We cast wall panels in concrete, flat on steel tables and upright in moulds, and we build wiring boxes into them.
We need a junction box to be cast into the wall, with a side socket for one 40 mm conduit.

1. Volume is 200,000 a year. Aim for €0.80 each, assembled, tooling apart.
2. It holds one switch or outlet on 3.2 mm screws 60 mm apart, in either of two directions at 90 degrees. Leave at least 55 mm of clear depth for device and wire joints.
3. Our thinnest wall is 100 mm; at least 20 mm of concrete must remain behind the box. The box weighs no more than 60 g.
4. It pushes by hand over our holding magnets (head 60.5 mm round with four flats 54 mm across, 12 mm high) and stays there during the pour.
5. The conduit, 39.6 to 40.0 mm outside, smooth or corrugated, goes in with less than 60 N and no tools. It then holds a 100 N pull and never enters the wiring space.
6. A 25 mm conduit (24.6 to 25.0 mm) can enter from behind.
7. Boxes join by any two of their other three sides at 71 ±0.2 mm centres, without loose parts. A wire opening of at least 16 mm between them stays closed until the fitter opens it with hand tools.
8. Our 5 mm support rods plug into the four corners from behind.
9. Wet concrete presses with up to 60 kPa, and curing reaches 80 °C. No cement paste may reach the wiring space.
10. Insulation suits 400 V AC to EN 60670-1 and -22, with no earth connection. Protection is IP30 with a device fitted.
11. The maker is a plastics moulder with a press shop. It cannot fold or weld a part after it leaves the machine, and assembly labour is limited to pressing parts together.

## Design

**What the concrete and the conduit demand**

1. Two loads govern. Wet concrete at 60 kPa on a rear opening of about 3,700 mm² gives 0.06 × 3,700 = 222 N, for hours and warm. The conduit pulls with 100 N. The wall allows 100 − 20 = 80 mm of depth.

**A room wider than its mouth**

2. The box opens at the rear and gets a lid. A one-piece box with a closed back would need a core drawn through the front. The magnet limits that mouth to about 2,700 mm², while the room behind it measures about 3,700 mm² at the rear. A straight core would give that difference away. With a rear core the room widens backwards by 0.6 degrees a side, and the mould opens cleanly.

3. The lid is a separate piece that snaps on. A lid on a film hinge would have to be folded after moulding, which the maker cannot do. Four screws would add parts and labour against the €0.80 aim.

4. Body and lid are PP. It insulates, stands 80 °C and springs well enough for catches. At 52 g in PP (0.9 g/cm³), the same box in ABS (1.05) would weigh about 61 g and in polycarbonate (1.2) about 69 g, both over the limit.

5. The depth follows from the conduit. The socket's axis lies 45 mm behind the front and its 44 mm root ends at 67 mm. The lid's latch needs the space from 67.8 mm, so the body ends at 74 mm. The lid's entry brings the total to 76.5 mm.

**Magnet, screws and rods share the front**

6. The collar's bore is 61.2 mm with four flats 55.8 mm across. A 1 mm pad on each flat brings the opening to 53.8 mm, so a 54 mm magnet head is 0.1 mm tight a side at the mouth and about 0.2 mm at full depth. The pads also leave about 1.8 mm of plastic between screw hole and magnet, behind the countersink.

7. Four holes on a 60 mm circle give both device directions. They taper around 2.5 mm, and 3.2 mm screws form their own thread. Bays in the walls behind them stand at least 31.67 mm from the axis; a screw reaches 30 + 1.6 = 31.6 mm.

8. Four corner posts take the rods. Three flats in each narrow from 5.1 to about 4.75 mm, so a 5 mm rod starts to grip about 3 mm in. The body's hollowed corners leave the rods a straight path.

**Easy in, hard out**

9. A friction socket loses. Friction acts alike both ways, so one that holds 100 N also takes about 100 N to fill, against 60 N allowed. Moulded PP teeth would hold corrugations but are too soft to cut into a smooth plastic wall. A steel clip with a leaning barb yields on the way in and digs in on the way out.

10. The clip is 0.4 mm stainless spring steel 301. Its inner leg is an arch about 1 mm high on a sunk bed. The barb's points stand about 0.6 mm inside the smallest conduit and 1.3 mm inside the largest. Two low ribs opposite keep the conduit against it.

11. Two 5 mm wide tangs carry the pull into windows in the socket's tongue: 100 N / (2 × 5 × 0.4 mm²) = 25 MPa on average. As drawn, the inner tang bears about 0.1 mm before the outer one and alone sees 50 MPa, above the 30 MPa or so that PP stands. The windows must be matched to the tangs before release, and samples must prove the sharing. A fork in the tongue's end stops the clip from sliding sideways.

12. The bore tapers, then ends in a cone from 40.3 to 39.4 mm. Centred, every smooth conduit in the range closes on it 0.4 to 1.3 mm before the shoulder, which should keep paste out without a gasket. A corrugated one does so only if cut on a crest, which the user must be told. Barb and ribs can hold the conduit about 0.2 mm off centre, so this is to be tested. The steel stays more than 5 mm outside the wiring space, so nothing needs earthing. Inside the shoulder the socket is open to the wiring space, 38 mm by 27 mm. A closed floor there would have to be knocked out with a tool before each conduit goes in, and the brief allows none. A socket cast without its conduit is plugged with a short piece of the same conduit, capped at its outer end.

**Three sides that join, and stay shut**

13. Top, right and bottom carry the same tab, slot and catch, so any two mate. The flanges' edges set 71 mm. The catch holds about 0.5 mm of the tab, with 0.15 mm of play to drop in.

14. Each of these sides has a teardrop knockout with a 0.4 mm tear line. At 60 kPa its 410 mm² carries 25 N on a line 78 mm long: 25 / (78 × 0.4) = 0.8 MPa average shear. Bending governs: its round end alone, clamped at the groove, would see 0.75 × 0.06 × 9.7² / 0.4² = 26 MPa, and the rear entry's 21 mm floor 31 MPa. PP yields at about 30 MPa cold, so both tear lines must be recalculated warm and thickened to suit. An arrow marks where to set a screwdriver, and a ring centres a drill. The rims of facing knockouts overlap.

**A lid that carries wet concrete**

15. A bare 1.3 mm plate over a 58 mm span would see about 0.3 × 0.06 × 58² / 1.3² = 36 MPa, which is above PP's yield of about 30 MPa. Twenty ribs therefore run from the 25 mm entry's cup to the spigot, 8 mm deep at the cup and 3 mm at the edge. They point inward: outside, they would bring the box to 83.3 mm and leave under 17 mm of concrete.

16. The spigot is 0.04 mm tight a side to seal the joint; moulding scatter can undo that, so the fit must be set on samples. Three hooks and a loop each catch by 0.6 mm on 12 degree faces, so all four edges are held.

**Making the pieces**

- Body: injection moulded, with the cavity at the front, the core at the rear, four side slides and a pin for the clip's windows. This asks for 0.6 degrees of draft on main walls and 1.5 on most ribs.
- Lid: injection moulded in an open-and-shut tool. Windows behind the hooks let steel form them without slides.
- Clip: pierced, lanced, formed and cut off in a progressive die with cam slides. Hard strip asks for inside bend radii of at least 1.6 mm, four thicknesses.
- Bought parts: none. Device, screws, rods and magnets belong to the user.

**Putting it together**

1. Lay the body in a nest.
2. Press the lid on from behind until hooks and loop click.
3. Push the clip along the socket's axis over the tongue until both tangs snap in.
4. Check for short mouldings and holed knockouts; pull-test samples.

**Check against the brief**

1. Volume and cost: not costed; quotes for the mouldings and the clip are needed. Two mouldings in PP, one strip part and no fasteners serve the aim.
2. Device: met, with two screw pairs 60 mm apart. Clear depth is 65.7 mm at its least, under the entry's cup. Cup and ribs take 3 to 8.3 mm of the room, the price of a stiff lid without outside ribs.
3. Wall and mass: met, with 23.5 mm of concrete behind and 52 g.
4. Magnet: fits by size; push by hand and hold during the pour to be tested.
5. Conduit: the stop outside the wiring space is met, and so is entry without tools, as the socket is moulded open. The price is that a socket cast without its conduit needs a plug to keep concrete out, and the box doesn't include one; whether the buyer will fit it is still to be asked. Push and pull are to be tested, the pull once the windows are matched. With the arch flat, the barb still stands about 0.2 mm inside a 40.0 mm conduit, so barb and ribs must give. Smooth conduit holds 100 N only if the points cut in, and a pull much above that may set the clip.
6. Rear conduit: met by size, with a 25.3 mm bore; the push past its moulded teeth, 24.2 mm across, is to be tested. It has no rated pull.
7. Joining: the opening is met, at least 17.8 mm. The centres come to 71.0 to 71.15 mm by size, which leaves 0.05 mm for moulding scatter at the upper limit, so they are to be tested, and the catch's play cut if they stray.
8. Rods: met by size; grip to be tested.
9. Concrete and heat: to be tested once the tear lines are thickened, tightness included. I estimate 13 MPa and 0.5 mm of sag in the lid at 60 kPa. A lasting force on the entry's rim alone is its weak case. Warm PP is weaker and creeps, so both cases must be worked out at 80 °C.
10. Insulation and IP30: to be tested to the standard.
11. Maker's limits: met; nothing is folded or welded. The tangs must spring up to about 0.7 mm over the tongue at assembly, and whether the clip stays elastic there is to be tested.

design.py (build123d, millimetres) builds the pieces and their assembly, and ends with product, the parts list, where each made piece names the folder of its shop programs. Its other words: joins: how the copies of a body hold; flexible: thin and springy; order: each copy with the way it comes from, and how far; show: about six seconds of the product at work; stands: false if it is held, hung or bolted down; mounted: what a wall, door or bench holds; bends: pressed aside as the other moves; limbs: a latch, tab or flap that bends as part of its piece; carries: the load of its use; yearly: how many are made in a year; spec: the ratings, loads, sizes and flows of such a product.

FILE: design.py
"""Cast-in device and junction box with one M40 conduit socket."""
from math import atan2, cos, degrees, hypot, radians, sin, tan

from build123d import *


# Body and lid have their origin in the middle of the open front; y runs to the rear.
DRAFT, RIB_DRAFT = 0.6, 1.5
LATCH_ANGLE, LATCH_PLAY = 12, 0.15  # each moulded catch has a self-locking slope, and room to spring in
LEAD_IN, ROUND = 0.4, 0.3
PITCH = 71  # box to box, DIN 49073
EDGE, RIGHT_EDGE = PITCH / 2, 35
FLANGE_Y, TUBE_Y, REAR_Y = 12, 13.5, 74
TUBE, BED = 33.6, 30.3  # from the axis to the rails' tops and to the wall between them
ROOM, BAY, BAY_W, BAY_R, CORNER_WALL = 28.9, 32.3, 27, 1, 1.2  # wiring space, at the rear; its bays clear long device screws
FLUTE, FLUTE_R = 26.3, 3.5  # hollowed corners, at the rear
RAILED = {0: EDGE, 90: RIGHT_EDGE, 180: EDGE}  # flange edge of top, right and bottom
TEAR, TEAR_W, TEAR_INSET = 0.4, 0.8, 0.1  # a knockout's groove

# Collar: seat of the holding magnet. Bosses: DIN 49073, for 3.2 thread-forming screws.
COLLAR_D, COLLAR_AF, COLLAR_BLEND = 64.2, 59.6, 2
MOUTH_D, MOUTH_AF, PAD_W, PAD_H, PAD_ANGLE = 61.2, 55.8, 8.2, 1, 55
SCREW_PITCH, SCREW_HOLE, SCREW_SINK, BOSS_D, BOSS_FLAT_X = 60, 2.5, 5, 7.6, -33.5
MARK_R, MARK_W, MARK_H, MARK_ANGLE = 33.2, 2, 2.1, 74
POCKET_W, POCKET_Y, POCKET_WALL, POCKET_R = 8.2, 5.8, 1.5, 0.6

# Corner posts
POST_PITCH, POST_FOOT_D, POST_D, POST_STEP_Y = 59.6, 11.2, 8.5, 6.5
POST_HOLE, POST_HOLE_DEPTH, POST_ROUND = 3.6, 2.2, 0.4
ROD_SEAT, ROD_GRIP, POST_FLOOR = 5.5, 5.1, 1.2  # three tapering flats grip a 5 mm support rod

# Railed sides, as on top
CHANNEL_W, RAIL_W, CELL_W, CELL_L = 33, 1.5, 7.2, 28
END_CELL_L = 2  # cores out the rails' ends under the lid
BRACE_W, BRACE_Z = 0.9, 32.6
DECK_W, DECK_Z, PANEL_W, PANEL_Z, PANEL_Y = 29.6, 32.8, 27.8, 33.8, 18.6
GROOVES, GROOVE_W, GROOVE_PITCH, GROOVE_Y, GROOVE_Z = 9, 1.3, 2, 54.7, 33.1
DROP_Y, DROP_R, DROP_ANGLE = 40.5, 11.8, 20
RIM_W, LAP, LAP_PLAY = 2, 1.2, 0.2
BEAD_INSET, BEAD_W, BEAD_H, BEAD_Y = 3, 0.8, 0.9, 23
RING_D, RING_HOLE, ARROW_H = 4.7, 3.2, 0.3
ARROW = [(0, 25), (1.4, 29), (0.4, 29), (0.4, 33), (-0.4, 33), (-0.4, 29), (-1.4, 29)]

# Coupling, as on top: a tab at -x, the slot for the next box's tab at +x
TAB_X, TAB_TIP_W, TAB_SLOPE, TAB_R, TAB_Y, TAB_LEG = 19.8, 5.5, 26, 2.2, 10, 1.5
TAB_L, TAB_TAPER, TAB_FOOT, ARCH_Z = 7, 0.4, 22, 33.6
WINDOW, WINDOW_R, WINDOW_BAR, TAB_PLAY = 3.6, 0.4, 1.8, 0.2
BRIDGE_Y, BRIDGE_Z, BRIDGE_R, CHEEK = 8, 33.3, 0.6, 1.2
GUSSET_Y, GUSSET_FOOT, GUSSET_KNEE = 11.2, 29.6, 32.7
CATCH_H, CATCH_LAND, CATCH_L = 0.8, 0.8, 2.4

# Socket for size 40 conduit, EN 60423 (39.6 to 40 across); a passage inside its stop opens into the wiring space
CONDUIT_D, SOCKET_Y, SOCKET_D, SOCKET_BLEND, LIP_R, BORE_D = 40, 45, 44, 0.5, 0.3, 40.9
STOP_X, SOCKET_X, TONGUE_X, FORK_X = -33.5, -54, -62.4, -61.4
CONE_L, CONE_H = 2, 0.45  # before each conduit stop, a conical seat that closes on the conduit's end
LAND_W, LAND_Y, LAND_R, TONGUE_W, TONGUE_TIP_W, TONGUE_BLEND, FORK_W = 11, 22.1, 0.5, 10, 9.7, 3, 6.4
SEAT_W, SEAT_Y, SEAT_END_X = 8.6, 23.6, -36.6  # bed of the clip's inner leg
# The tangs' pockets open under the clip's outer leg, so that they are formed from outside
TANG_WINDOW_L, TANG_WINDOW_W, TANG_WINDOWS_X = 2.3, 5.4, (-59.3, -54.4)
GRIP_D, GRIP_CREST, GRIP_L, GRIP_RAMP, GRIP_TAPER, GRIP_ANGLE = 1.8, 19.9, 15.5, 3.5, 9, 65
PASSAGE_D, PASSAGE_AF = 38, 27

LID_T, LID_R, LID_ROD_HOLE, EAR_Z, DEPTH = 1.3, 5, 6, 27.4, 76.5
SKIRT_T, SKIRT_Y, APRON_H, APRON_W, APRON_ANGLE = 1, 68.5, 2, 59, 55
SPIGOT_T, SPIGOT_H, SPIGOT_GRIP = 1.1, 3.5, 0.04  # a tapered plug, tight at its root
HOOK_W, HOOK_L, HOOK_BITE, HOOK_SPAN = 8, 0.9, 0.6, 20
LOOP_W, LOOP_WINDOW, LOOP_Y, LOOP_BAR, LOOP_PLAY = 12, 6.4, 69.8, 2, 0.1  # latch on the socket's side
RIBS, RIB_T, RIB_H, RIB_END_H = 20, 1.2, 8, 3  # carry the wet concrete from the entry to the spigot
# Rear entry for size 25 conduit, EN 60423 (24.6 to 25 across); the floor inside its stop knocks out
ENTRY_D, ENTRY_STOP_Y, ENTRY_FLOOR_D = 25.3, 67, 21
TEETH, TOOTH_W, TOOTH_D, TOOTH_Y, TOOTH_STEP = 3, 2, 24.2, 72.5, 0.25  # toothed ribs that grip it

# Clip: origin in the middle of its bow, x toward the conduit stop
CLIP_T, CLIP_W, BOW_R, BEND_R = 0.4, 6, 1.7, 1.6
PINCH_ANGLE, TAIL_ANGLE, TAIL_L = 17, 43, 3.4
PRELOAD, ARCH_PRELOAD = 4, 2  # degrees that the free bow and arch are bent further than they sit
# The inner leg is an arched spring that stands on its bed at both ends; tangs and barb are lanced from its middle
LEG_X, LEG_W, RISE_L, RISE_ANGLE, CROWN_L, FALL_ANGLE, FOOT_L = 1, 8, 10, 6, 6, 7.5, 1.5
TANG_W, LANCE_GAP, SLIT = 5, 0.6, 0.03
TANGS, TANG_L = {4.6: 36, 9.5: 45}, 1.2  # root and angle of each
BARB_ROOT, BARB_W, BARB_L, BARB_ANGLE, BARB_NOTCH = 2, 4, 1.4, 30, 1.2  # notched to two points

SLOPE, LATCH_SLOPE = tan(radians(DRAFT)), tan(radians(LATCH_ANGLE))
TUBE_L, TAB_REACH = REAR_Y - TUBE_Y, EDGE + TAB_L
SKIN = BAY - REAR_Y * SLOPE + TEAR  # floor of the tear grooves, at y = 0
HOOK_Y = GROOVE_Y + (GROOVES - 1) * GROOVE_PITCH + GROOVE_W / 2 - LATCH_PLAY
TONGUE_T = SEAT_Y + (SOCKET_X - TONGUE_X) * SLOPE - LAND_Y + (SOCKET_X + TUBE) * SLOPE
ARM_L = ((BOW_R + BEND_R + CLIP_T) * cos(radians(PINCH_ANGLE))
         + BOW_R - BEND_R - CLIP_T - TONGUE_T) / sin(radians(PINCH_ANGLE))
FALL_L = RISE_L * sin(radians(RISE_ANGLE)) / sin(radians(FALL_ANGLE))
BARB_SWING = RISE_ANGLE * RISE_L / (RISE_L + BARB_ROOT + BARB_L)  # about the heel, until the arch lies flat
BOW, BEND = BOW_R + CLIP_T / 2, BEND_R + CLIP_T / 2  # to the middle of the strip
RISE, ACROSS_RISE = (Vector(1, 0).rotate(Axis.Z, RISE_ANGLE + angle) for angle in (0, 90))
HEEL_Y = SEAT_Y + (FORK_X - TONGUE_X) * SLOPE
CLIP_PLACE = Location((FORK_X, HEEL_Y - BOW_R, 0), (0, 0, DRAFT))
ABOVE, BELOW = (Align.CENTER, Align.MIN), (Align.CENTER, Align.MAX)
RIGHT_OF, LEFT_OF = (Align.MIN, Align.CENTER), (Align.MAX, Align.CENTER)


def across(y):
    """The plane at depth y, facing the front."""
    return Plane.XZ.offset(-y)


def drafted(amount, angle=DRAFT, mode=Mode.ADD):
    """Extrudes the last sketch with draft on its walls."""
    solids = []
    for prism in extrude(amount=amount, clean=False, mode=Mode.PRIVATE).solids():
        *walls, base, _ = prism.faces()
        solids.append(prism.draft(walls, -Plane(base), angle))
    add(solids, mode=mode)


def room_outline(inset=0):
    """The wiring space at its rear opening."""
    with BuildSketch() as outline:
        with Locations((ROOM, 0)):
            Rectangle(ROOM + BAY, 2 * ROOM, align=LEFT_OF)
        Rectangle(BAY_W, 2 * BAY)
        Rectangle(2 * BAY, BAY_W)
        ridge = 2 * (EDGE - FLUTE + CORNER_WALL)
        with GridLocations(PITCH, PITCH, 2, 2):
            RectangleRounded(ridge, ridge, FLUTE_R + CORNER_WALL, mode=Mode.SUBTRACT)
        if inset:
            offset(amount=-inset, kind=Kind.INTERSECTION)
        fillet([v for v in outline.vertices() if min(abs(v.X), abs(v.Y)) < DECK_W / 2], BAY_R)
    return outline.sketch


def rear_hollows():
    """All that is open to the rear: wiring space, hollowed corners and rod seats."""
    with BuildPart() as hollows:
        with BuildSketch(across(REAR_Y)):
            add(room_outline())
            with GridLocations(PITCH, PITCH, 2, 2):
                RectangleRounded(2 * (EDGE - FLUTE), 2 * (EDGE - FLUTE), FLUTE_R)
        drafted(TUBE_L)
        with BuildSketch(across(TUBE_Y)), GridLocations(POST_PITCH, POST_PITCH, 2, 2):
            Circle(ROD_SEAT / 2)
            with PolarLocations(ROD_GRIP / 2, 3):
                Rectangle(ROD_SEAT, ROD_SEAT, align=RIGHT_OF, mode=Mode.SUBTRACT)
        drafted(TUBE_Y - POST_HOLE_DEPTH - POST_FLOOR, 1)
    return hollows.part


def teardrop(inset):
    """Outline of a side entry, so far inside its rim's outer face."""
    r, a = DROP_R - inset, radians(DROP_ANGLE)
    x, y, tip_y = r * cos(a), DROP_Y - r * sin(a), PANEL_Y + inset
    tip_x = x - (y - tip_y) * tan(a)
    with BuildSketch() as outline:
        with BuildLine():
            Polyline((-x, y), (-tip_x, tip_y), (tip_x, tip_y), (x, y))
            ThreePointArc((x, y), (0, DROP_Y + r), (-x, y))
        make_face()
    return outline.sketch


def railed_side():
    """Adapter guides, panel and knockout of one side."""
    cell_x = CHANNEL_W / 2 + RAIL_W + CELL_W / 2
    with BuildPart() as side:
        # rails and their crossed braces
        with BuildSketch(across(REAR_Y)), Locations((0, BED)):
            Rectangle(POST_PITCH, TUBE - BED, align=ABOVE)
        extrude(amount=TUBE_L)
        with BuildSketch(Plane.XY.offset(TUBE)), Locations((0, TUBE_Y)):
            Rectangle(CHANNEL_W, REAR_Y, align=ABOVE)
            with GridLocations(2 * cell_x, 0, 2, 1):
                Rectangle(CELL_W, 2 * CELL_L, align=ABOVE)
                with Locations((0, (2 * CELL_L + TUBE_L) / 2)):
                    Rectangle(CELL_W, END_CELL_L)
        drafted(BED - TUBE, RIB_DRAFT, mode=Mode.SUBTRACT)
        for way in (1, -1):
            for cell in (0.5, 1.5):
                with BuildSketch(Plane.XY.offset(BED)), Locations((0, TUBE_Y + cell * CELL_L)):
                    with GridLocations(2 * cell_x, 0, 2, 1):
                        Rectangle(BRACE_W, hypot(CELL_W, CELL_L) + BRACE_W, way * degrees(atan2(CELL_W, CELL_L)))
                drafted(BRACE_Z - BED, RIB_DRAFT)
        # deck and grooved panel; the lid hooks into the last groove
        with BuildSketch(across(REAR_Y)), Locations((0, BED)):
            Trapezoid(DECK_W, DECK_Z - BED, 90 - RIB_DRAFT, align=ABOVE)
        extrude(amount=TUBE_L)
        foot = DECK_W / 2 - (DECK_Z - BED) * tan(radians(RIB_DRAFT))
        with BuildSketch(across(REAR_Y)):
            Polygon((-foot, DECK_Z), (foot, DECK_Z), (PANEL_W / 2, PANEL_Z), (-PANEL_W / 2, PANEL_Z), align=None)
        extrude(amount=REAR_Y - PANEL_Y)
        with BuildSketch(Plane.XY.offset(PANEL_Z)), Locations((0, GROOVE_Y)):
            with GridLocations(0, GROOVE_PITCH, 1, GROOVES, align=ABOVE):
                Rectangle(BAY_W, GROOVE_W)
        drafted(GROOVE_Z - PANEL_Z, RIB_DRAFT, mode=Mode.SUBTRACT)
        # rim: the lip on one half laps into the rebate of the next box's rim
        with BuildSketch(Plane.XY.offset(PANEL_Z)):
            add(teardrop(0))
        extrude(amount=EDGE - PANEL_Z)
        with BuildSketch(Plane.XY.offset(EDGE)):
            add(teardrop((RIM_W - LAP_PLAY) / 2))
            split(bisect_by=Plane.YZ, keep=Keep.BOTTOM)
        extrude(amount=-LAP - LAP_PLAY, mode=Mode.SUBTRACT)
        chamfer(side.faces().sort_by(Axis.Z)[-1].inner_wires()[0].edges(), LEAD_IN)
        with BuildSketch(Plane.XY.offset(PANEL_Z)):
            add(teardrop((RIM_W + LAP_PLAY) / 2))
            split(bisect_by=Plane.YZ.offset(LAP_PLAY))
        extrude(amount=EDGE + LAP - PANEL_Z)
        chamfer(side.faces().sort_by(Axis.Z)[-1].edges(), LEAD_IN)
        # knockout: tear groove parallel to the wall's inside, bead, centring ring and arrow
        with BuildSketch(Plane.XY.offset(DECK_Z)):
            add(teardrop(RIM_W))
        extrude(amount=EDGE + LAP - DECK_Z, mode=Mode.SUBTRACT)
        with BuildSketch(Location((0, 0, SKIN), (DRAFT, 0, 0))):
            add(teardrop(RIM_W + TEAR_INSET))
            add(teardrop(RIM_W + TEAR_INSET + TEAR_W), mode=Mode.SUBTRACT)
        drafted(PANEL_Z - BAY, -RIB_DRAFT, mode=Mode.SUBTRACT)
        with BuildSketch(Plane.XY.offset(DECK_Z)):
            add(teardrop(BEAD_INSET))
            add(teardrop(BEAD_INSET + BEAD_W), mode=Mode.SUBTRACT)
            Rectangle(PANEL_W, 2 * BEAD_Y, mode=Mode.SUBTRACT)
            with Locations((0, DROP_Y)):
                Circle(RING_D / 2)
        extrude(amount=BEAD_H)
        fillet(side.edges(Select.LAST).group_by(Axis.Z)[-1], ROUND)
        with Locations((0, DROP_Y, DECK_Z + BEAD_H / 2)):
            Cone(RING_HOLE / 2 - BEAD_H, RING_HOLE / 2, BEAD_H, mode=Mode.SUBTRACT)
        with BuildSketch(Plane.XY.offset(DECK_Z)):
            Polygon(*ARROW, align=None)
        extrude(amount=ARROW_H)
    return side.part


def tab_outline(reach, inset=0, foot=TAB_FOOT):
    """Outline of a coupling tab; inset moves its upright and its sloping edge in."""
    a = radians(TAB_SLOPE)
    upright, tip = inset - TAB_X, TAB_TIP_W - TAB_X - inset / cos(a)
    with BuildSketch() as outline:
        Polygon((upright, foot), (tip + (reach - foot) * tan(a), foot), (tip, reach), (upright, reach), align=None)
    return outline.sketch


def slot_outline(reach, margin):
    """Where the next box's tab stands in this box, with a margin beside it."""
    return tab_outline(reach, -margin, EDGE).moved(Location((0, PITCH), 180))


def coupling():
    """Tab, slot and catch, alike on all railed sides, so that any two of them join."""
    window_x, bar_z = TAB_X - TAB_LEG - WINDOW / 2, TAB_REACH - WINDOW_BAR
    catch_z = PITCH - bar_z + LATCH_PLAY - TAB_TAPER * (1 - WINDOW_BAR / TAB_L) * LATCH_SLOPE
    with BuildPart() as part:
        with BuildSketch(across(FLANGE_Y)) as tab:
            add(tab_outline(TAB_REACH))
            fillet(tab.vertices().group_by(Axis.Y)[-1], TAB_R)
            with Locations((-window_x, bar_z)):
                RectangleRounded(WINDOW, WINDOW, WINDOW_R, align=BELOW, mode=Mode.SUBTRACT)
        extrude(amount=FLANGE_Y - TAB_Y)
        fillet(part.faces().sort_by(Axis.Y)[0].outer_wire().edges().sort_by(Axis.Z)[1:], ROUND)
        with BuildSketch(across(FLANGE_Y)):
            add(tab_outline(TAB_REACH, TAB_LEG))
            Rectangle(PITCH, 2 * ARCH_Z, mode=Mode.INTERSECT)
        extrude(amount=FLANGE_Y - TAB_Y, mode=Mode.SUBTRACT)
        with BuildSketch(Plane.YZ):  # the tab thins toward its tip
            Polygon((FLANGE_Y, EDGE), (FLANGE_Y, TAB_REACH), (FLANGE_Y - TAB_TAPER, TAB_REACH), align=None)
        extrude(amount=-TAB_X, mode=Mode.SUBTRACT)
        # bridge on a sloping cheek and a gusset
        with BuildSketch(across(FLANGE_Y)):
            add(slot_outline(TAB_REACH, TAB_PLAY + CHEEK))
        drafted(FLANGE_Y - BRIDGE_Y)
        fillet(part.faces().sort_by(Axis.Y)[0].edges().sort_by(Axis.Z)[1:-1], BRIDGE_R)
        with BuildSketch(across(BRIDGE_Y)):
            add(slot_outline(TAB_REACH + TAB_PLAY, 1.5 * TAB_PLAY))
            Rectangle(PITCH, 2 * BRIDGE_Z, mode=Mode.INTERSECT)
        drafted(BRIDGE_Y - FLANGE_Y, mode=Mode.SUBTRACT)
        add(slot_mouth(), mode=Mode.SUBTRACT)
        with BuildSketch(Plane.YZ.offset(window_x)):
            Polygon((BRIDGE_Y, TAB_FOOT), (FLANGE_Y, TAB_FOOT), (FLANGE_Y, GUSSET_FOOT),
                    (GUSSET_Y, GUSSET_FOOT), (BRIDGE_Y, GUSSET_KNEE), align=None)
        extrude(amount=TAB_X, mode=Mode.SUBTRACT)
        with BuildSketch(Plane.YZ.offset(window_x)), Locations((FLANGE_Y, catch_z)):
            Polygon((0, 0), (0, CATCH_L), (-CATCH_H, CATCH_LAND), (-CATCH_H, CATCH_H * LATCH_SLOPE), align=None)
        extrude(amount=WINDOW / 2 - 2 * TAB_PLAY, both=True)
    return part.part


def slot_mouth():
    """The opening between bridge and flange."""
    with BuildPart() as mouth:
        with BuildSketch(across(FLANGE_Y)):
            add(slot_outline(TAB_REACH + TAB_PLAY, TAB_PLAY))
            Rectangle(PITCH, 2 * (BRIDGE_Z - TAB_PLAY), mode=Mode.SUBTRACT)
        extrude(amount=FLANGE_Y - TAB_Y + TAB_PLAY)
    return mouth.part


def pocket():
    """The connector pocket behind the upper screw boss."""
    with BuildPart() as hollow:
        with BuildSketch(Plane.XY.offset(EDGE)), Locations((0, FLANGE_Y)):
            Rectangle(POCKET_W - 2 * POCKET_WALL, FLANGE_Y - POCKET_Y - POCKET_WALL, align=BELOW)
        drafted(-BOSS_D / 2, RIB_DRAFT)
    return hollow.part


def front():
    """Flange, collar, couplings, screw bosses and corner posts."""
    with BuildPart() as part:
        with BuildSketch(across(TUBE_Y)):
            RectangleRounded(PITCH, PITCH, EDGE - POST_PITCH / 2)
            with Locations((RIGHT_EDGE, 0)):
                Rectangle(EDGE - RIGHT_EDGE, POST_PITCH - POST_FOOT_D, align=RIGHT_OF, mode=Mode.SUBTRACT)
        extrude(amount=TUBE_Y - FLANGE_Y)
        with BuildSketch(across(FLANGE_Y)):
            Circle(COLLAR_D / 2)
            Rectangle(COLLAR_AF, COLLAR_AF, mode=Mode.INTERSECT)
        drafted(FLANGE_Y)
        fillet(part.faces().filter_by(Plane.XZ).sort_by(Axis.Y)[1].inner_wires()[0].edges(), COLLAR_BLEND)
        for angle in RAILED:
            with BuildSketch(Rot(Y=angle) * across(0).location) as relief:  # clears the next box's tab
                add(slot_outline(TAB_REACH + 3 * TAB_PLAY, 3 * TAB_PLAY))
                fillet(relief.vertices().group_by(Axis.Y)[0], TAB_R)
            drafted(-FLANGE_Y, mode=Mode.SUBTRACT)
            add(coupling(), rotation=(0, angle, 0))
        # pockets and screw bosses
        with BuildSketch(across(FLANGE_Y)), PolarLocations(EDGE, 2, 90):
            Rectangle(EDGE - MOUTH_AF / 2, POCKET_W, align=LEFT_OF)
        drafted(FLANGE_Y - POCKET_Y)
        corners = part.edges().filter_by_position(Axis.Y, POCKET_Y - 0.01, POCKET_Y + 0.01).filter_by(Axis.Z)
        fillet(corners, POCKET_R)
        with Locations(Rot(Y=0), Rot(Y=180)):
            add(pocket(), mode=Mode.SUBTRACT)
        with BuildSketch(across(FLANGE_Y)):
            with PolarLocations(SCREW_PITCH / 2, 4):
                Circle(BOSS_D / 2)
            split(bisect_by=Plane.YZ.offset(BOSS_FLAT_X))
        drafted(FLANGE_Y, 1)
        for start, root, length in ((90, POCKET_Y, POCKET_Y), (0, FLANGE_Y, FLANGE_Y / 2)):  # sighting ribs
            with BuildSketch(across(root)), PolarLocations(MARK_R, 2, start):
                Trapezoid(MARK_W, MARK_H, MARK_ANGLE, rotation=-90, align=ABOVE)
            drafted(length)
        # the open front and the screw holes
        with BuildSketch(across(0)):
            Circle(MOUTH_D / 2)
            Rectangle(MOUTH_AF, MOUTH_AF, mode=Mode.INTERSECT)
            with PolarLocations(MOUTH_AF / 2, 4):
                Trapezoid(PAD_W, PAD_H, PAD_ANGLE, rotation=90, align=ABOVE, mode=Mode.SUBTRACT)
            with PolarLocations(SCREW_PITCH / 2, 4):
                Circle(SCREW_HOLE / 2 + TUBE_Y * SLOPE / 2)
        drafted(-TUBE_Y, mode=Mode.SUBTRACT)
        with BuildSketch(across(0)), PolarLocations(SCREW_PITCH / 2, 4):
            Circle(SCREW_SINK / 2)
        drafted((SCREW_HOLE - SCREW_SINK) / 2, 45, mode=Mode.SUBTRACT)
        # stepped corner posts
        for d, root, tip in ((POST_FOOT_D, FLANGE_Y, POST_STEP_Y), (POST_D, POST_STEP_Y, 0)):
            with BuildSketch(across(root)), GridLocations(POST_PITCH, POST_PITCH, 2, 2):
                Circle(d / 2)
            drafted(root - tip, 1)
            fillet(part.edges(Select.LAST).group_by(Axis.Y)[0], POST_ROUND)
        steps = part.edges().filter_by_position(Axis.Y, POST_STEP_Y - 0.01, POST_STEP_Y + 0.01).filter_by(GeomType.CIRCLE)
        fillet(steps.group_by(SortBy.RADIUS)[0], POST_ROUND)
        with BuildSketch(across(0)), GridLocations(POST_PITCH, POST_PITCH, 2, 2):
            Circle(POST_HOLE / 2)
        drafted(-POST_HOLE_DEPTH, 1, mode=Mode.SUBTRACT)
    return part.part


def socket():
    """The conduit socket before it is bored, with the clip's land and forked tongue."""
    with BuildPart() as part:
        with BuildSketch(Plane.YZ.offset(-TUBE)):
            with Locations((SOCKET_Y, 0)):
                Circle(SOCKET_D / 2)
            with Locations((LAND_Y, 0)):
                RectangleRounded(SOCKET_D / 2, LAND_W, LAND_R, align=RIGHT_OF)
        drafted(TONGUE_X + TUBE)
        with BuildSketch(across(0)) as mouth:
            Polygon((TONGUE_X, TONGUE_TIP_W / 2), (SOCKET_X, TONGUE_W / 2), (SOCKET_X, EDGE), (TONGUE_X, EDGE), align=None)
            fillet(mouth.vertices().sort_by(Axis.Y)[1], TONGUE_BLEND)
            mirror(about=Plane.XZ)
        extrude(amount=-REAR_Y, mode=Mode.SUBTRACT)
        with Locations((SOCKET_X, SOCKET_Y, 0)):
            Box(SOCKET_D, SOCKET_D, SOCKET_D, align=(Align.MAX, Align.MIN, Align.CENTER), mode=Mode.SUBTRACT)
        land = part.faces().filter_by(GeomType.PLANE).sort_by(Axis.Y)[0]
        fillet(land.edges().sort_by(Axis.X)[0], LAND_R)
        with Locations((FORK_X, SOCKET_Y, 0)):
            Box(SOCKET_D, REAR_Y, FORK_W, align=(Align.MAX, Align.CENTER, Align.CENTER), mode=Mode.SUBTRACT)
    return part.part


def tang_windows():
    """The windows through the tongue that the clip's tangs snap into."""
    with BuildPart() as windows:
        with BuildSketch(across(LAND_Y)), Locations(*[(x, 0) for x in TANG_WINDOWS_X]):
            Rectangle(TANG_WINDOW_L, TANG_WINDOW_W, align=RIGHT_OF)
        drafted(LAND_Y - SEAT_Y - CLIP_T)
    return windows.part


def make_body():
    with BuildPart() as body:
        with BuildSketch(across(REAR_Y)), Locations((BED, 0)):
            Rectangle(BED + TUBE, 2 * BED, align=LEFT_OF)
        extrude(amount=TUBE_L)
        side = railed_side()
        for angle in RAILED:
            add(side, rotation=(0, angle, 0))
        add(front())
        add(rear_hollows(), mode=Mode.SUBTRACT)
        add(socket())
        wall = body.faces().filter_by_position(Axis.X, -TUBE - 0.1, -TUBE + 0.1).sort_by(SortBy.AREA)[-1]
        fillet(wall.inner_wires()[0].edges(), SOCKET_BLEND)
        # the socket's bore and conical seat; the clip's bed ends before the seat
        with BuildSketch(Plane.YZ.offset(TONGUE_X)), Locations((SOCKET_Y, 0)):
            Circle(BORE_D / 2)
        drafted(STOP_X - TONGUE_X, mode=Mode.SUBTRACT)
        stop = body.faces(Select.LAST).filter_by_position(Axis.X, STOP_X - 0.01, STOP_X + 0.01)[0]
        chamfer(stop.edges(), CONE_H, CONE_L, reference=stop)
        with BuildSketch(Plane.YZ.offset(TONGUE_X)), Locations((SEAT_Y, 0)):
            Rectangle(BORE_D / 2, SEAT_W, align=RIGHT_OF)
        drafted(SEAT_END_X - TONGUE_X, mode=Mode.SUBTRACT)
        add(tang_windows(), mode=Mode.SUBTRACT)
        lip = body.edges().filter_by_position(Axis.X, SOCKET_X - 0.01, SOCKET_X + 0.01)
        fillet(lip.sort_by(SortBy.LENGTH)[-2:], LIP_R)
        with BuildSketch(Plane.YZ.offset(STOP_X)) as ribs, Locations((SOCKET_Y, 0)):  # hold the conduit against the barb
            with PolarLocations(GRIP_CREST + GRIP_D / 2, 2, -GRIP_ANGLE, 2 * GRIP_ANGLE, endpoint=True):
                Circle(GRIP_D / 2)
        extrude(amount=-GRIP_L)
        with BuildSketch(Plane.YZ.offset(STOP_X - GRIP_L)):
            add(ribs.sketch_local)
        drafted(-GRIP_RAMP, GRIP_TAPER)
        # passage for the wires, from the conduit stop into the wiring space
        with BuildSketch(Plane.YZ.offset(STOP_X)), Locations((SOCKET_Y, 0)):
            Circle(PASSAGE_D / 2)
            Rectangle(BORE_D, PASSAGE_AF, mode=Mode.INTERSECT)
        extrude(amount=-BED - STOP_X, mode=Mode.SUBTRACT)
        # catch for the lid's loop
        reach = LOOP_PLAY + HOOK_BITE
        with BuildSketch(), Locations((-TUBE, LOOP_Y + LATCH_PLAY - LOOP_PLAY * LATCH_SLOPE)):
            Polygon((0, 0), (0, CATCH_L), (-reach, CATCH_LAND), (-reach, reach * LATCH_SLOPE), align=None)
        extrude(amount=LOOP_WINDOW / 2 - 2 * TAB_PLAY, both=True)
    return body.part


def hook_windows():
    """Slots through the lid behind its hooks, which let the skirt spring out."""
    with BuildPart() as windows:
        for angle, edge in RAILED.items():
            with BuildSketch(Rot(Y=angle) * across(REAR_Y + LID_T).location), Locations((0, edge - SKIRT_T)):
                Rectangle(HOOK_SPAN, edge - SKIRT_T - GROOVE_Z, align=BELOW)
            extrude(amount=LID_T)
    return windows.part


def loop_window():
    """The opening in the lid's loop, which also clears the body's gate."""
    with BuildPart() as window:
        with BuildSketch(across(LOOP_Y)), Locations((-DECK_Z, 0)):
            Rectangle(EDGE - DECK_Z, LOOP_WINDOW, align=LEFT_OF)
        drafted(LOOP_Y - REAR_Y - LID_T, -DRAFT)
    return window.part


def lid_ribs():
    """Ribs that fall from the rear entry to the spigot."""
    r = ENTRY_D / 2 + LID_T / 2
    with BuildPart() as ribs:
        with BuildSketch(across(REAR_Y)), PolarLocations(r, RIBS, 180 / RIBS):
            Rectangle(BAY, RIB_T, align=RIGHT_OF)
        drafted(RIB_H)
        with BuildSketch(), Locations((0, REAR_Y)):
            Polygon((r, -RIB_H), (PITCH, -RIB_H), (PITCH, -RIB_END_H), (BAY, -RIB_END_H), align=None)
        revolve(axis=Axis.Y, mode=Mode.SUBTRACT)
        with BuildSketch(across(REAR_Y)):
            add(room_outline(SPIGOT_T / 2))
        extrude(amount=RIB_H, mode=Mode.INTERSECT)
    return ribs.part


def entry_bore():
    """The rear entry's bore with its toothed ribs, conical seat, stop and tear groove."""
    r, tear_r, skin_y = ENTRY_D / 2, ENTRY_FLOOR_D / 2, ENTRY_STOP_Y - LID_T + TEAR
    mouth, crest = r + (DEPTH - ENTRY_STOP_Y) * SLOPE, TOOTH_D / 2
    with BuildPart() as bore:
        with BuildSketch():
            Polygon((0, ENTRY_STOP_Y), (tear_r - 2 * TEAR_W, ENTRY_STOP_Y), (tear_r - TEAR_W, skin_y), (tear_r, skin_y),
                    (tear_r + TEAR_INSET, ENTRY_STOP_Y), (r - CONE_H, ENTRY_STOP_Y), (r, ENTRY_STOP_Y + CONE_L),
                    (mouth, DEPTH - LEAD_IN), (mouth + LEAD_IN / 2, DEPTH), (0, DEPTH), align=None)
        revolve(axis=Axis.Y)
        for tooth in range(TEETH):
            with BuildSketch(Rot(Y=90 + tooth * 360 / TEETH)):
                Polygon((crest + TOOTH_STEP, ENTRY_STOP_Y), (r + LEAD_IN, ENTRY_STOP_Y), (r + LEAD_IN, DEPTH),
                        (crest, TOOTH_Y), (crest + TOOTH_STEP, TOOTH_Y - TOOTH_STEP / 2), align=None)
            extrude(amount=TOOTH_W / 2, both=True, mode=Mode.SUBTRACT)
    return bore.part


def make_lid():
    with BuildPart() as lid:
        with BuildSketch(across(REAR_Y + LID_T)) as plate:
            with Locations((RIGHT_EDGE, 0)):
                Rectangle(RIGHT_EDGE + TUBE, PITCH, align=LEFT_OF)
            fillet(plate.vertices().group_by(Axis.X)[-1], LID_R)
        extrude(amount=LID_T)
        # skirt over the railed sides, deeper on the right
        with BuildSketch(across(REAR_Y)):
            add(plate.sketch_local)
            offset(amount=-SKIRT_T, mode=Mode.SUBTRACT)
            split(bisect_by=Plane.YZ.offset((LID_ROD_HOLE - POST_PITCH) / 2))
        drafted(REAR_Y - SKIRT_Y + APRON_H)
        with BuildSketch(Plane((0, SKIRT_Y, 0), x_dir=(0, 0, 1), z_dir=(1, 0, 0))):
            Rectangle(PITCH, 2 * APRON_H, align=ABOVE)
            Trapezoid(APRON_W, APRON_H, APRON_ANGLE, align=ABOVE, mode=Mode.SUBTRACT)
        extrude(amount=EDGE, both=True, mode=Mode.SUBTRACT)
        fillet(lid.edges().filter_by_position(Axis.Y, SKIRT_Y - 0.1, SKIRT_Y + 0.1).sort_by(Axis.X)[:2], 1)
        # ways for the support rods, open on the socket's side
        with BuildSketch(across(REAR_Y + LID_T)):
            with Locations(((LID_ROD_HOLE - POST_PITCH) / 2, POST_PITCH / 2), (-POST_PITCH / 2, EAR_Z)):
                Rectangle(POST_FOOT_D, POST_FOOT_D, align=(Align.MAX, Align.MIN))
            mirror(about=Plane.XZ)
            with GridLocations(POST_PITCH, POST_PITCH, 2, 2):
                Circle(LID_ROD_HOLE / 2)
        extrude(amount=LID_T, mode=Mode.SUBTRACT)
        # spigot, ribs and snap hooks
        with BuildSketch(across(REAR_Y)):
            add(room_outline(-SPIGOT_GRIP))
            add(room_outline(SPIGOT_T - SPIGOT_GRIP), mode=Mode.SUBTRACT)
        drafted(SPIGOT_H, RIB_DRAFT)
        chamfer(lid.faces(Select.LAST).sort_by(Axis.Y)[0].outer_wire().edges(), LEAD_IN)
        add(lid_ribs())
        for angle, edge in RAILED.items():
            root = edge - SKIRT_T / 2 - PANEL_Z
            run = HOOK_L * (root + HOOK_BITE) / HOOK_BITE
            with BuildSketch(Rot(Y=angle) * Plane.YZ.location):
                with Locations((HOOK_Y, PANEL_Z)):
                    Polygon((-HOOK_BITE * LATCH_SLOPE, -HOOK_BITE), (root * LATCH_SLOPE, root), (-run, root), align=None)
                with Locations((SKIRT_Y, 0)):
                    Rectangle(PITCH, PITCH, align=RIGHT_OF, mode=Mode.INTERSECT)
            extrude(amount=HOOK_W / 2, both=True)
        add(hook_windows(), mode=Mode.SUBTRACT)
        # loop on the socket's side
        with BuildSketch(across(LOOP_Y - LOOP_BAR)), Locations((-TUBE - LOOP_PLAY, 0)):
            Rectangle(SKIRT_T, LOOP_W, align=LEFT_OF)
        drafted(LOOP_Y - LOOP_BAR - REAR_Y - LID_T, -DRAFT)
        chamfer(lid.edges(Select.LAST).group_by(Axis.Y)[0].sort_by(Axis.X)[-1], LEAD_IN)
        with BuildSketch(across(REAR_Y + LID_T)), Locations((-TUBE, 0)):
            Rectangle(SKIRT_T, LOOP_W)
        extrude(amount=LID_T)
        add(loop_window(), mode=Mode.SUBTRACT)
        # rear entry: a deep cup, which keeps the lid's bending away from its knockout
        for end in (DEPTH, ENTRY_STOP_Y - LID_T):
            with BuildSketch(across(REAR_Y + LID_T)):
                Circle(ENTRY_D / 2 + LID_T)
            drafted(REAR_Y + LID_T - end)
        add(entry_bore(), mode=Mode.SUBTRACT)
    return lid.part


def lance(root, heading, angle, length, width=TANG_W):
    """A tang or barb, bent out of the clip's inner leg."""
    with BuildPart() as part:
        with BuildSketch():
            with BuildLine():
                knee = JernArc(root, heading, BEND, angle)
                PolarLine(knee @ 1, length, direction=knee % 1)
            trace(line_width=CLIP_T)
        extrude(amount=width / 2, both=True)
    return part.part


def opening(root, heading, length, width=TANG_W):
    """The hole that a tang or barb leaves in the inner leg."""
    with BuildPart() as hole:
        with BuildSketch(Plane(root, x_dir=heading, z_dir=(0, 0, 1))):
            Rectangle(length, 2 * BOW_R, align=RIGHT_OF)
        extrude(amount=width / 2 + SLIT, both=True)
    return hole.part


def make_clip():
    with BuildPart() as clip:
        # bow and outer leg
        with BuildSketch():
            with BuildLine():
                heel = PolarLine(ACROSS_RISE * BOW, LEG_X, RISE_ANGLE)
                turn = JernArc(heel @ 0, -RISE, BOW, 180 + PINCH_ANGLE - RISE_ANGLE)
                arm = PolarLine(turn @ 1, ARM_L, PINCH_ANGLE)
                pinch = JernArc(arm @ 1, arm % 1, BEND, -PINCH_ANGLE - TAIL_ANGLE)
                PolarLine(pinch @ 1, TAIL_L, -TAIL_ANGLE)
            trace(line_width=CLIP_T)
        extrude(amount=CLIP_W / 2, both=True)
        # arched inner leg
        with BuildSketch():
            with BuildLine():
                rise = PolarLine(heel @ 1, RISE_L - LEG_X, RISE_ANGLE)
                near = JernArc(rise @ 1, rise % 1, BEND, -RISE_ANGLE)
                crown = PolarLine(near @ 1, CROWN_L, 0)
                far = JernArc(crown @ 1, crown % 1, BEND, -FALL_ANGLE)
                PolarLine(far @ 1, FALL_L, -FALL_ANGLE)
            trace(line_width=CLIP_T)
        extrude(amount=LEG_W / 2, both=True)
        # the tangs lean toward the mouth; a conduit presses them deeper into their windows
        for x, angle in TANGS.items():
            add(opening(heel @ 0 + RISE * x, -RISE, radians(angle) * BEND + TANG_L + LANCE_GAP), mode=Mode.SUBTRACT)
            add(lance(heel @ 0 + RISE * x, -RISE, angle, TANG_L))
        # the barb leans toward the stop; a pull draws its two points into the conduit
        root = crown @ (BARB_ROOT / CROWN_L)
        add(opening(root, crown % 0, CROWN_L - BARB_ROOT + far.length + FALL_L - FOOT_L, BARB_W), mode=Mode.SUBTRACT)
        barb = lance(root, crown % 0, BARB_ANGLE, BARB_L, BARB_W)
        add(barb)
        end = barb.faces().sort_by(Axis.X)[-1]
        with BuildSketch(Plane(end.center(), x_dir=end.normal_at(), z_dir=end.normal_at().cross(Vector(0, 0, 1)))):
            Polygon((0, -BARB_W / 2), (0, BARB_W / 2), (-BARB_NOTCH, 0), align=None)
        extrude(amount=CLIP_T, both=True, mode=Mode.SUBTRACT)
    return clip.part


if __name__ == "__main__":
    assembly = Compound(children=[
        Location((0, 0, TAB_REACH)) * make_body(),  # Body-1
        Location((0, 0, TAB_REACH)) * make_lid(),  # Lid-1
        Location((0, 0, TAB_REACH)) * CLIP_PLACE * make_clip(),  # Conduit clip-1
    ])

product = {
    "name": "Cast-in device and junction box with M40 conduit socket",
    "yearly": 200000,
    "pieces": {
        "Body": {"folder": "body", "material": "PP", "finish": "#8fbc4a plastic"},
        "Lid": {"folder": "lid", "material": "PP", "finish": "#8fbc4a plastic"},
        "Conduit clip": {"folder": "clip", "material": "stainless spring steel 301", "finish": "stainless steel", "flexible": True},
    },
    # the clip also pinches the tongue with its bow's preload
    "joins": [["Lid-1", "Body-1", "snap"], ["Conduit clip-1", "Body-1", "snap"]],
    "order": [
        {"put": ["Body-1"]},
        {"put": ["Lid-1"], "from": [0, 1, 0], "travel": 12},
        {"put": ["Conduit clip-1"], "from": [-1, 0, 0], "travel": 28},
    ],
    "limbs": [{"name": "barb", "of": "Conduit clip-1", "axis": [0, 0, -1], "range": [0, BARB_SWING],
               "at": [FORK_X + LEG_X, HEEL_Y + CLIP_T, TAB_REACH],
               "box": [[LEG_X, BOW_R - TONGUE_T + CLIP_T / 2, -CLIP_W], [STOP_X - FORK_X, CLIP_W, CLIP_W]]}],
    "bends": [["Conduit clip-1", "Body-1"]],
    # the barb clicks over the corrugations of a conduit that is pushed in
    "show": [{"move": {"barb": angle}, "seconds": 1} for angle in (4, 0) * 3],
    "carries": [{"on": ["Lid-1"], "newtons": 200, "way": [0, -1, 0]}],
    "stands": False,
    "mounted": ["Body-1"],  # on the casting table's magnet, then in the concrete
    "spec": {
        "size": [106, DEPTH, 2 * TAB_REACH], "grams": 52,
        "volts": 400, "hz": 50, "watts_lost": 0, "ip": 30,  # insulation rating; IP30 with a device in the front
        "mates": [["Body-1", "PCD 60"], ["Body-1", "EN 60423 conduit 40"], ["Lid-1", "EN 60423 conduit 25"]],
        "loads": [{"on": "Conduit clip-1", "newtons": 100, "way": [-1, 0, 0],
                   "at": [FORK_X + RISE_L + BARB_ROOT + BARB_L, SOCKET_Y - CONDUIT_D / 2 + CLIP_T, TAB_REACH]}],
    },
}
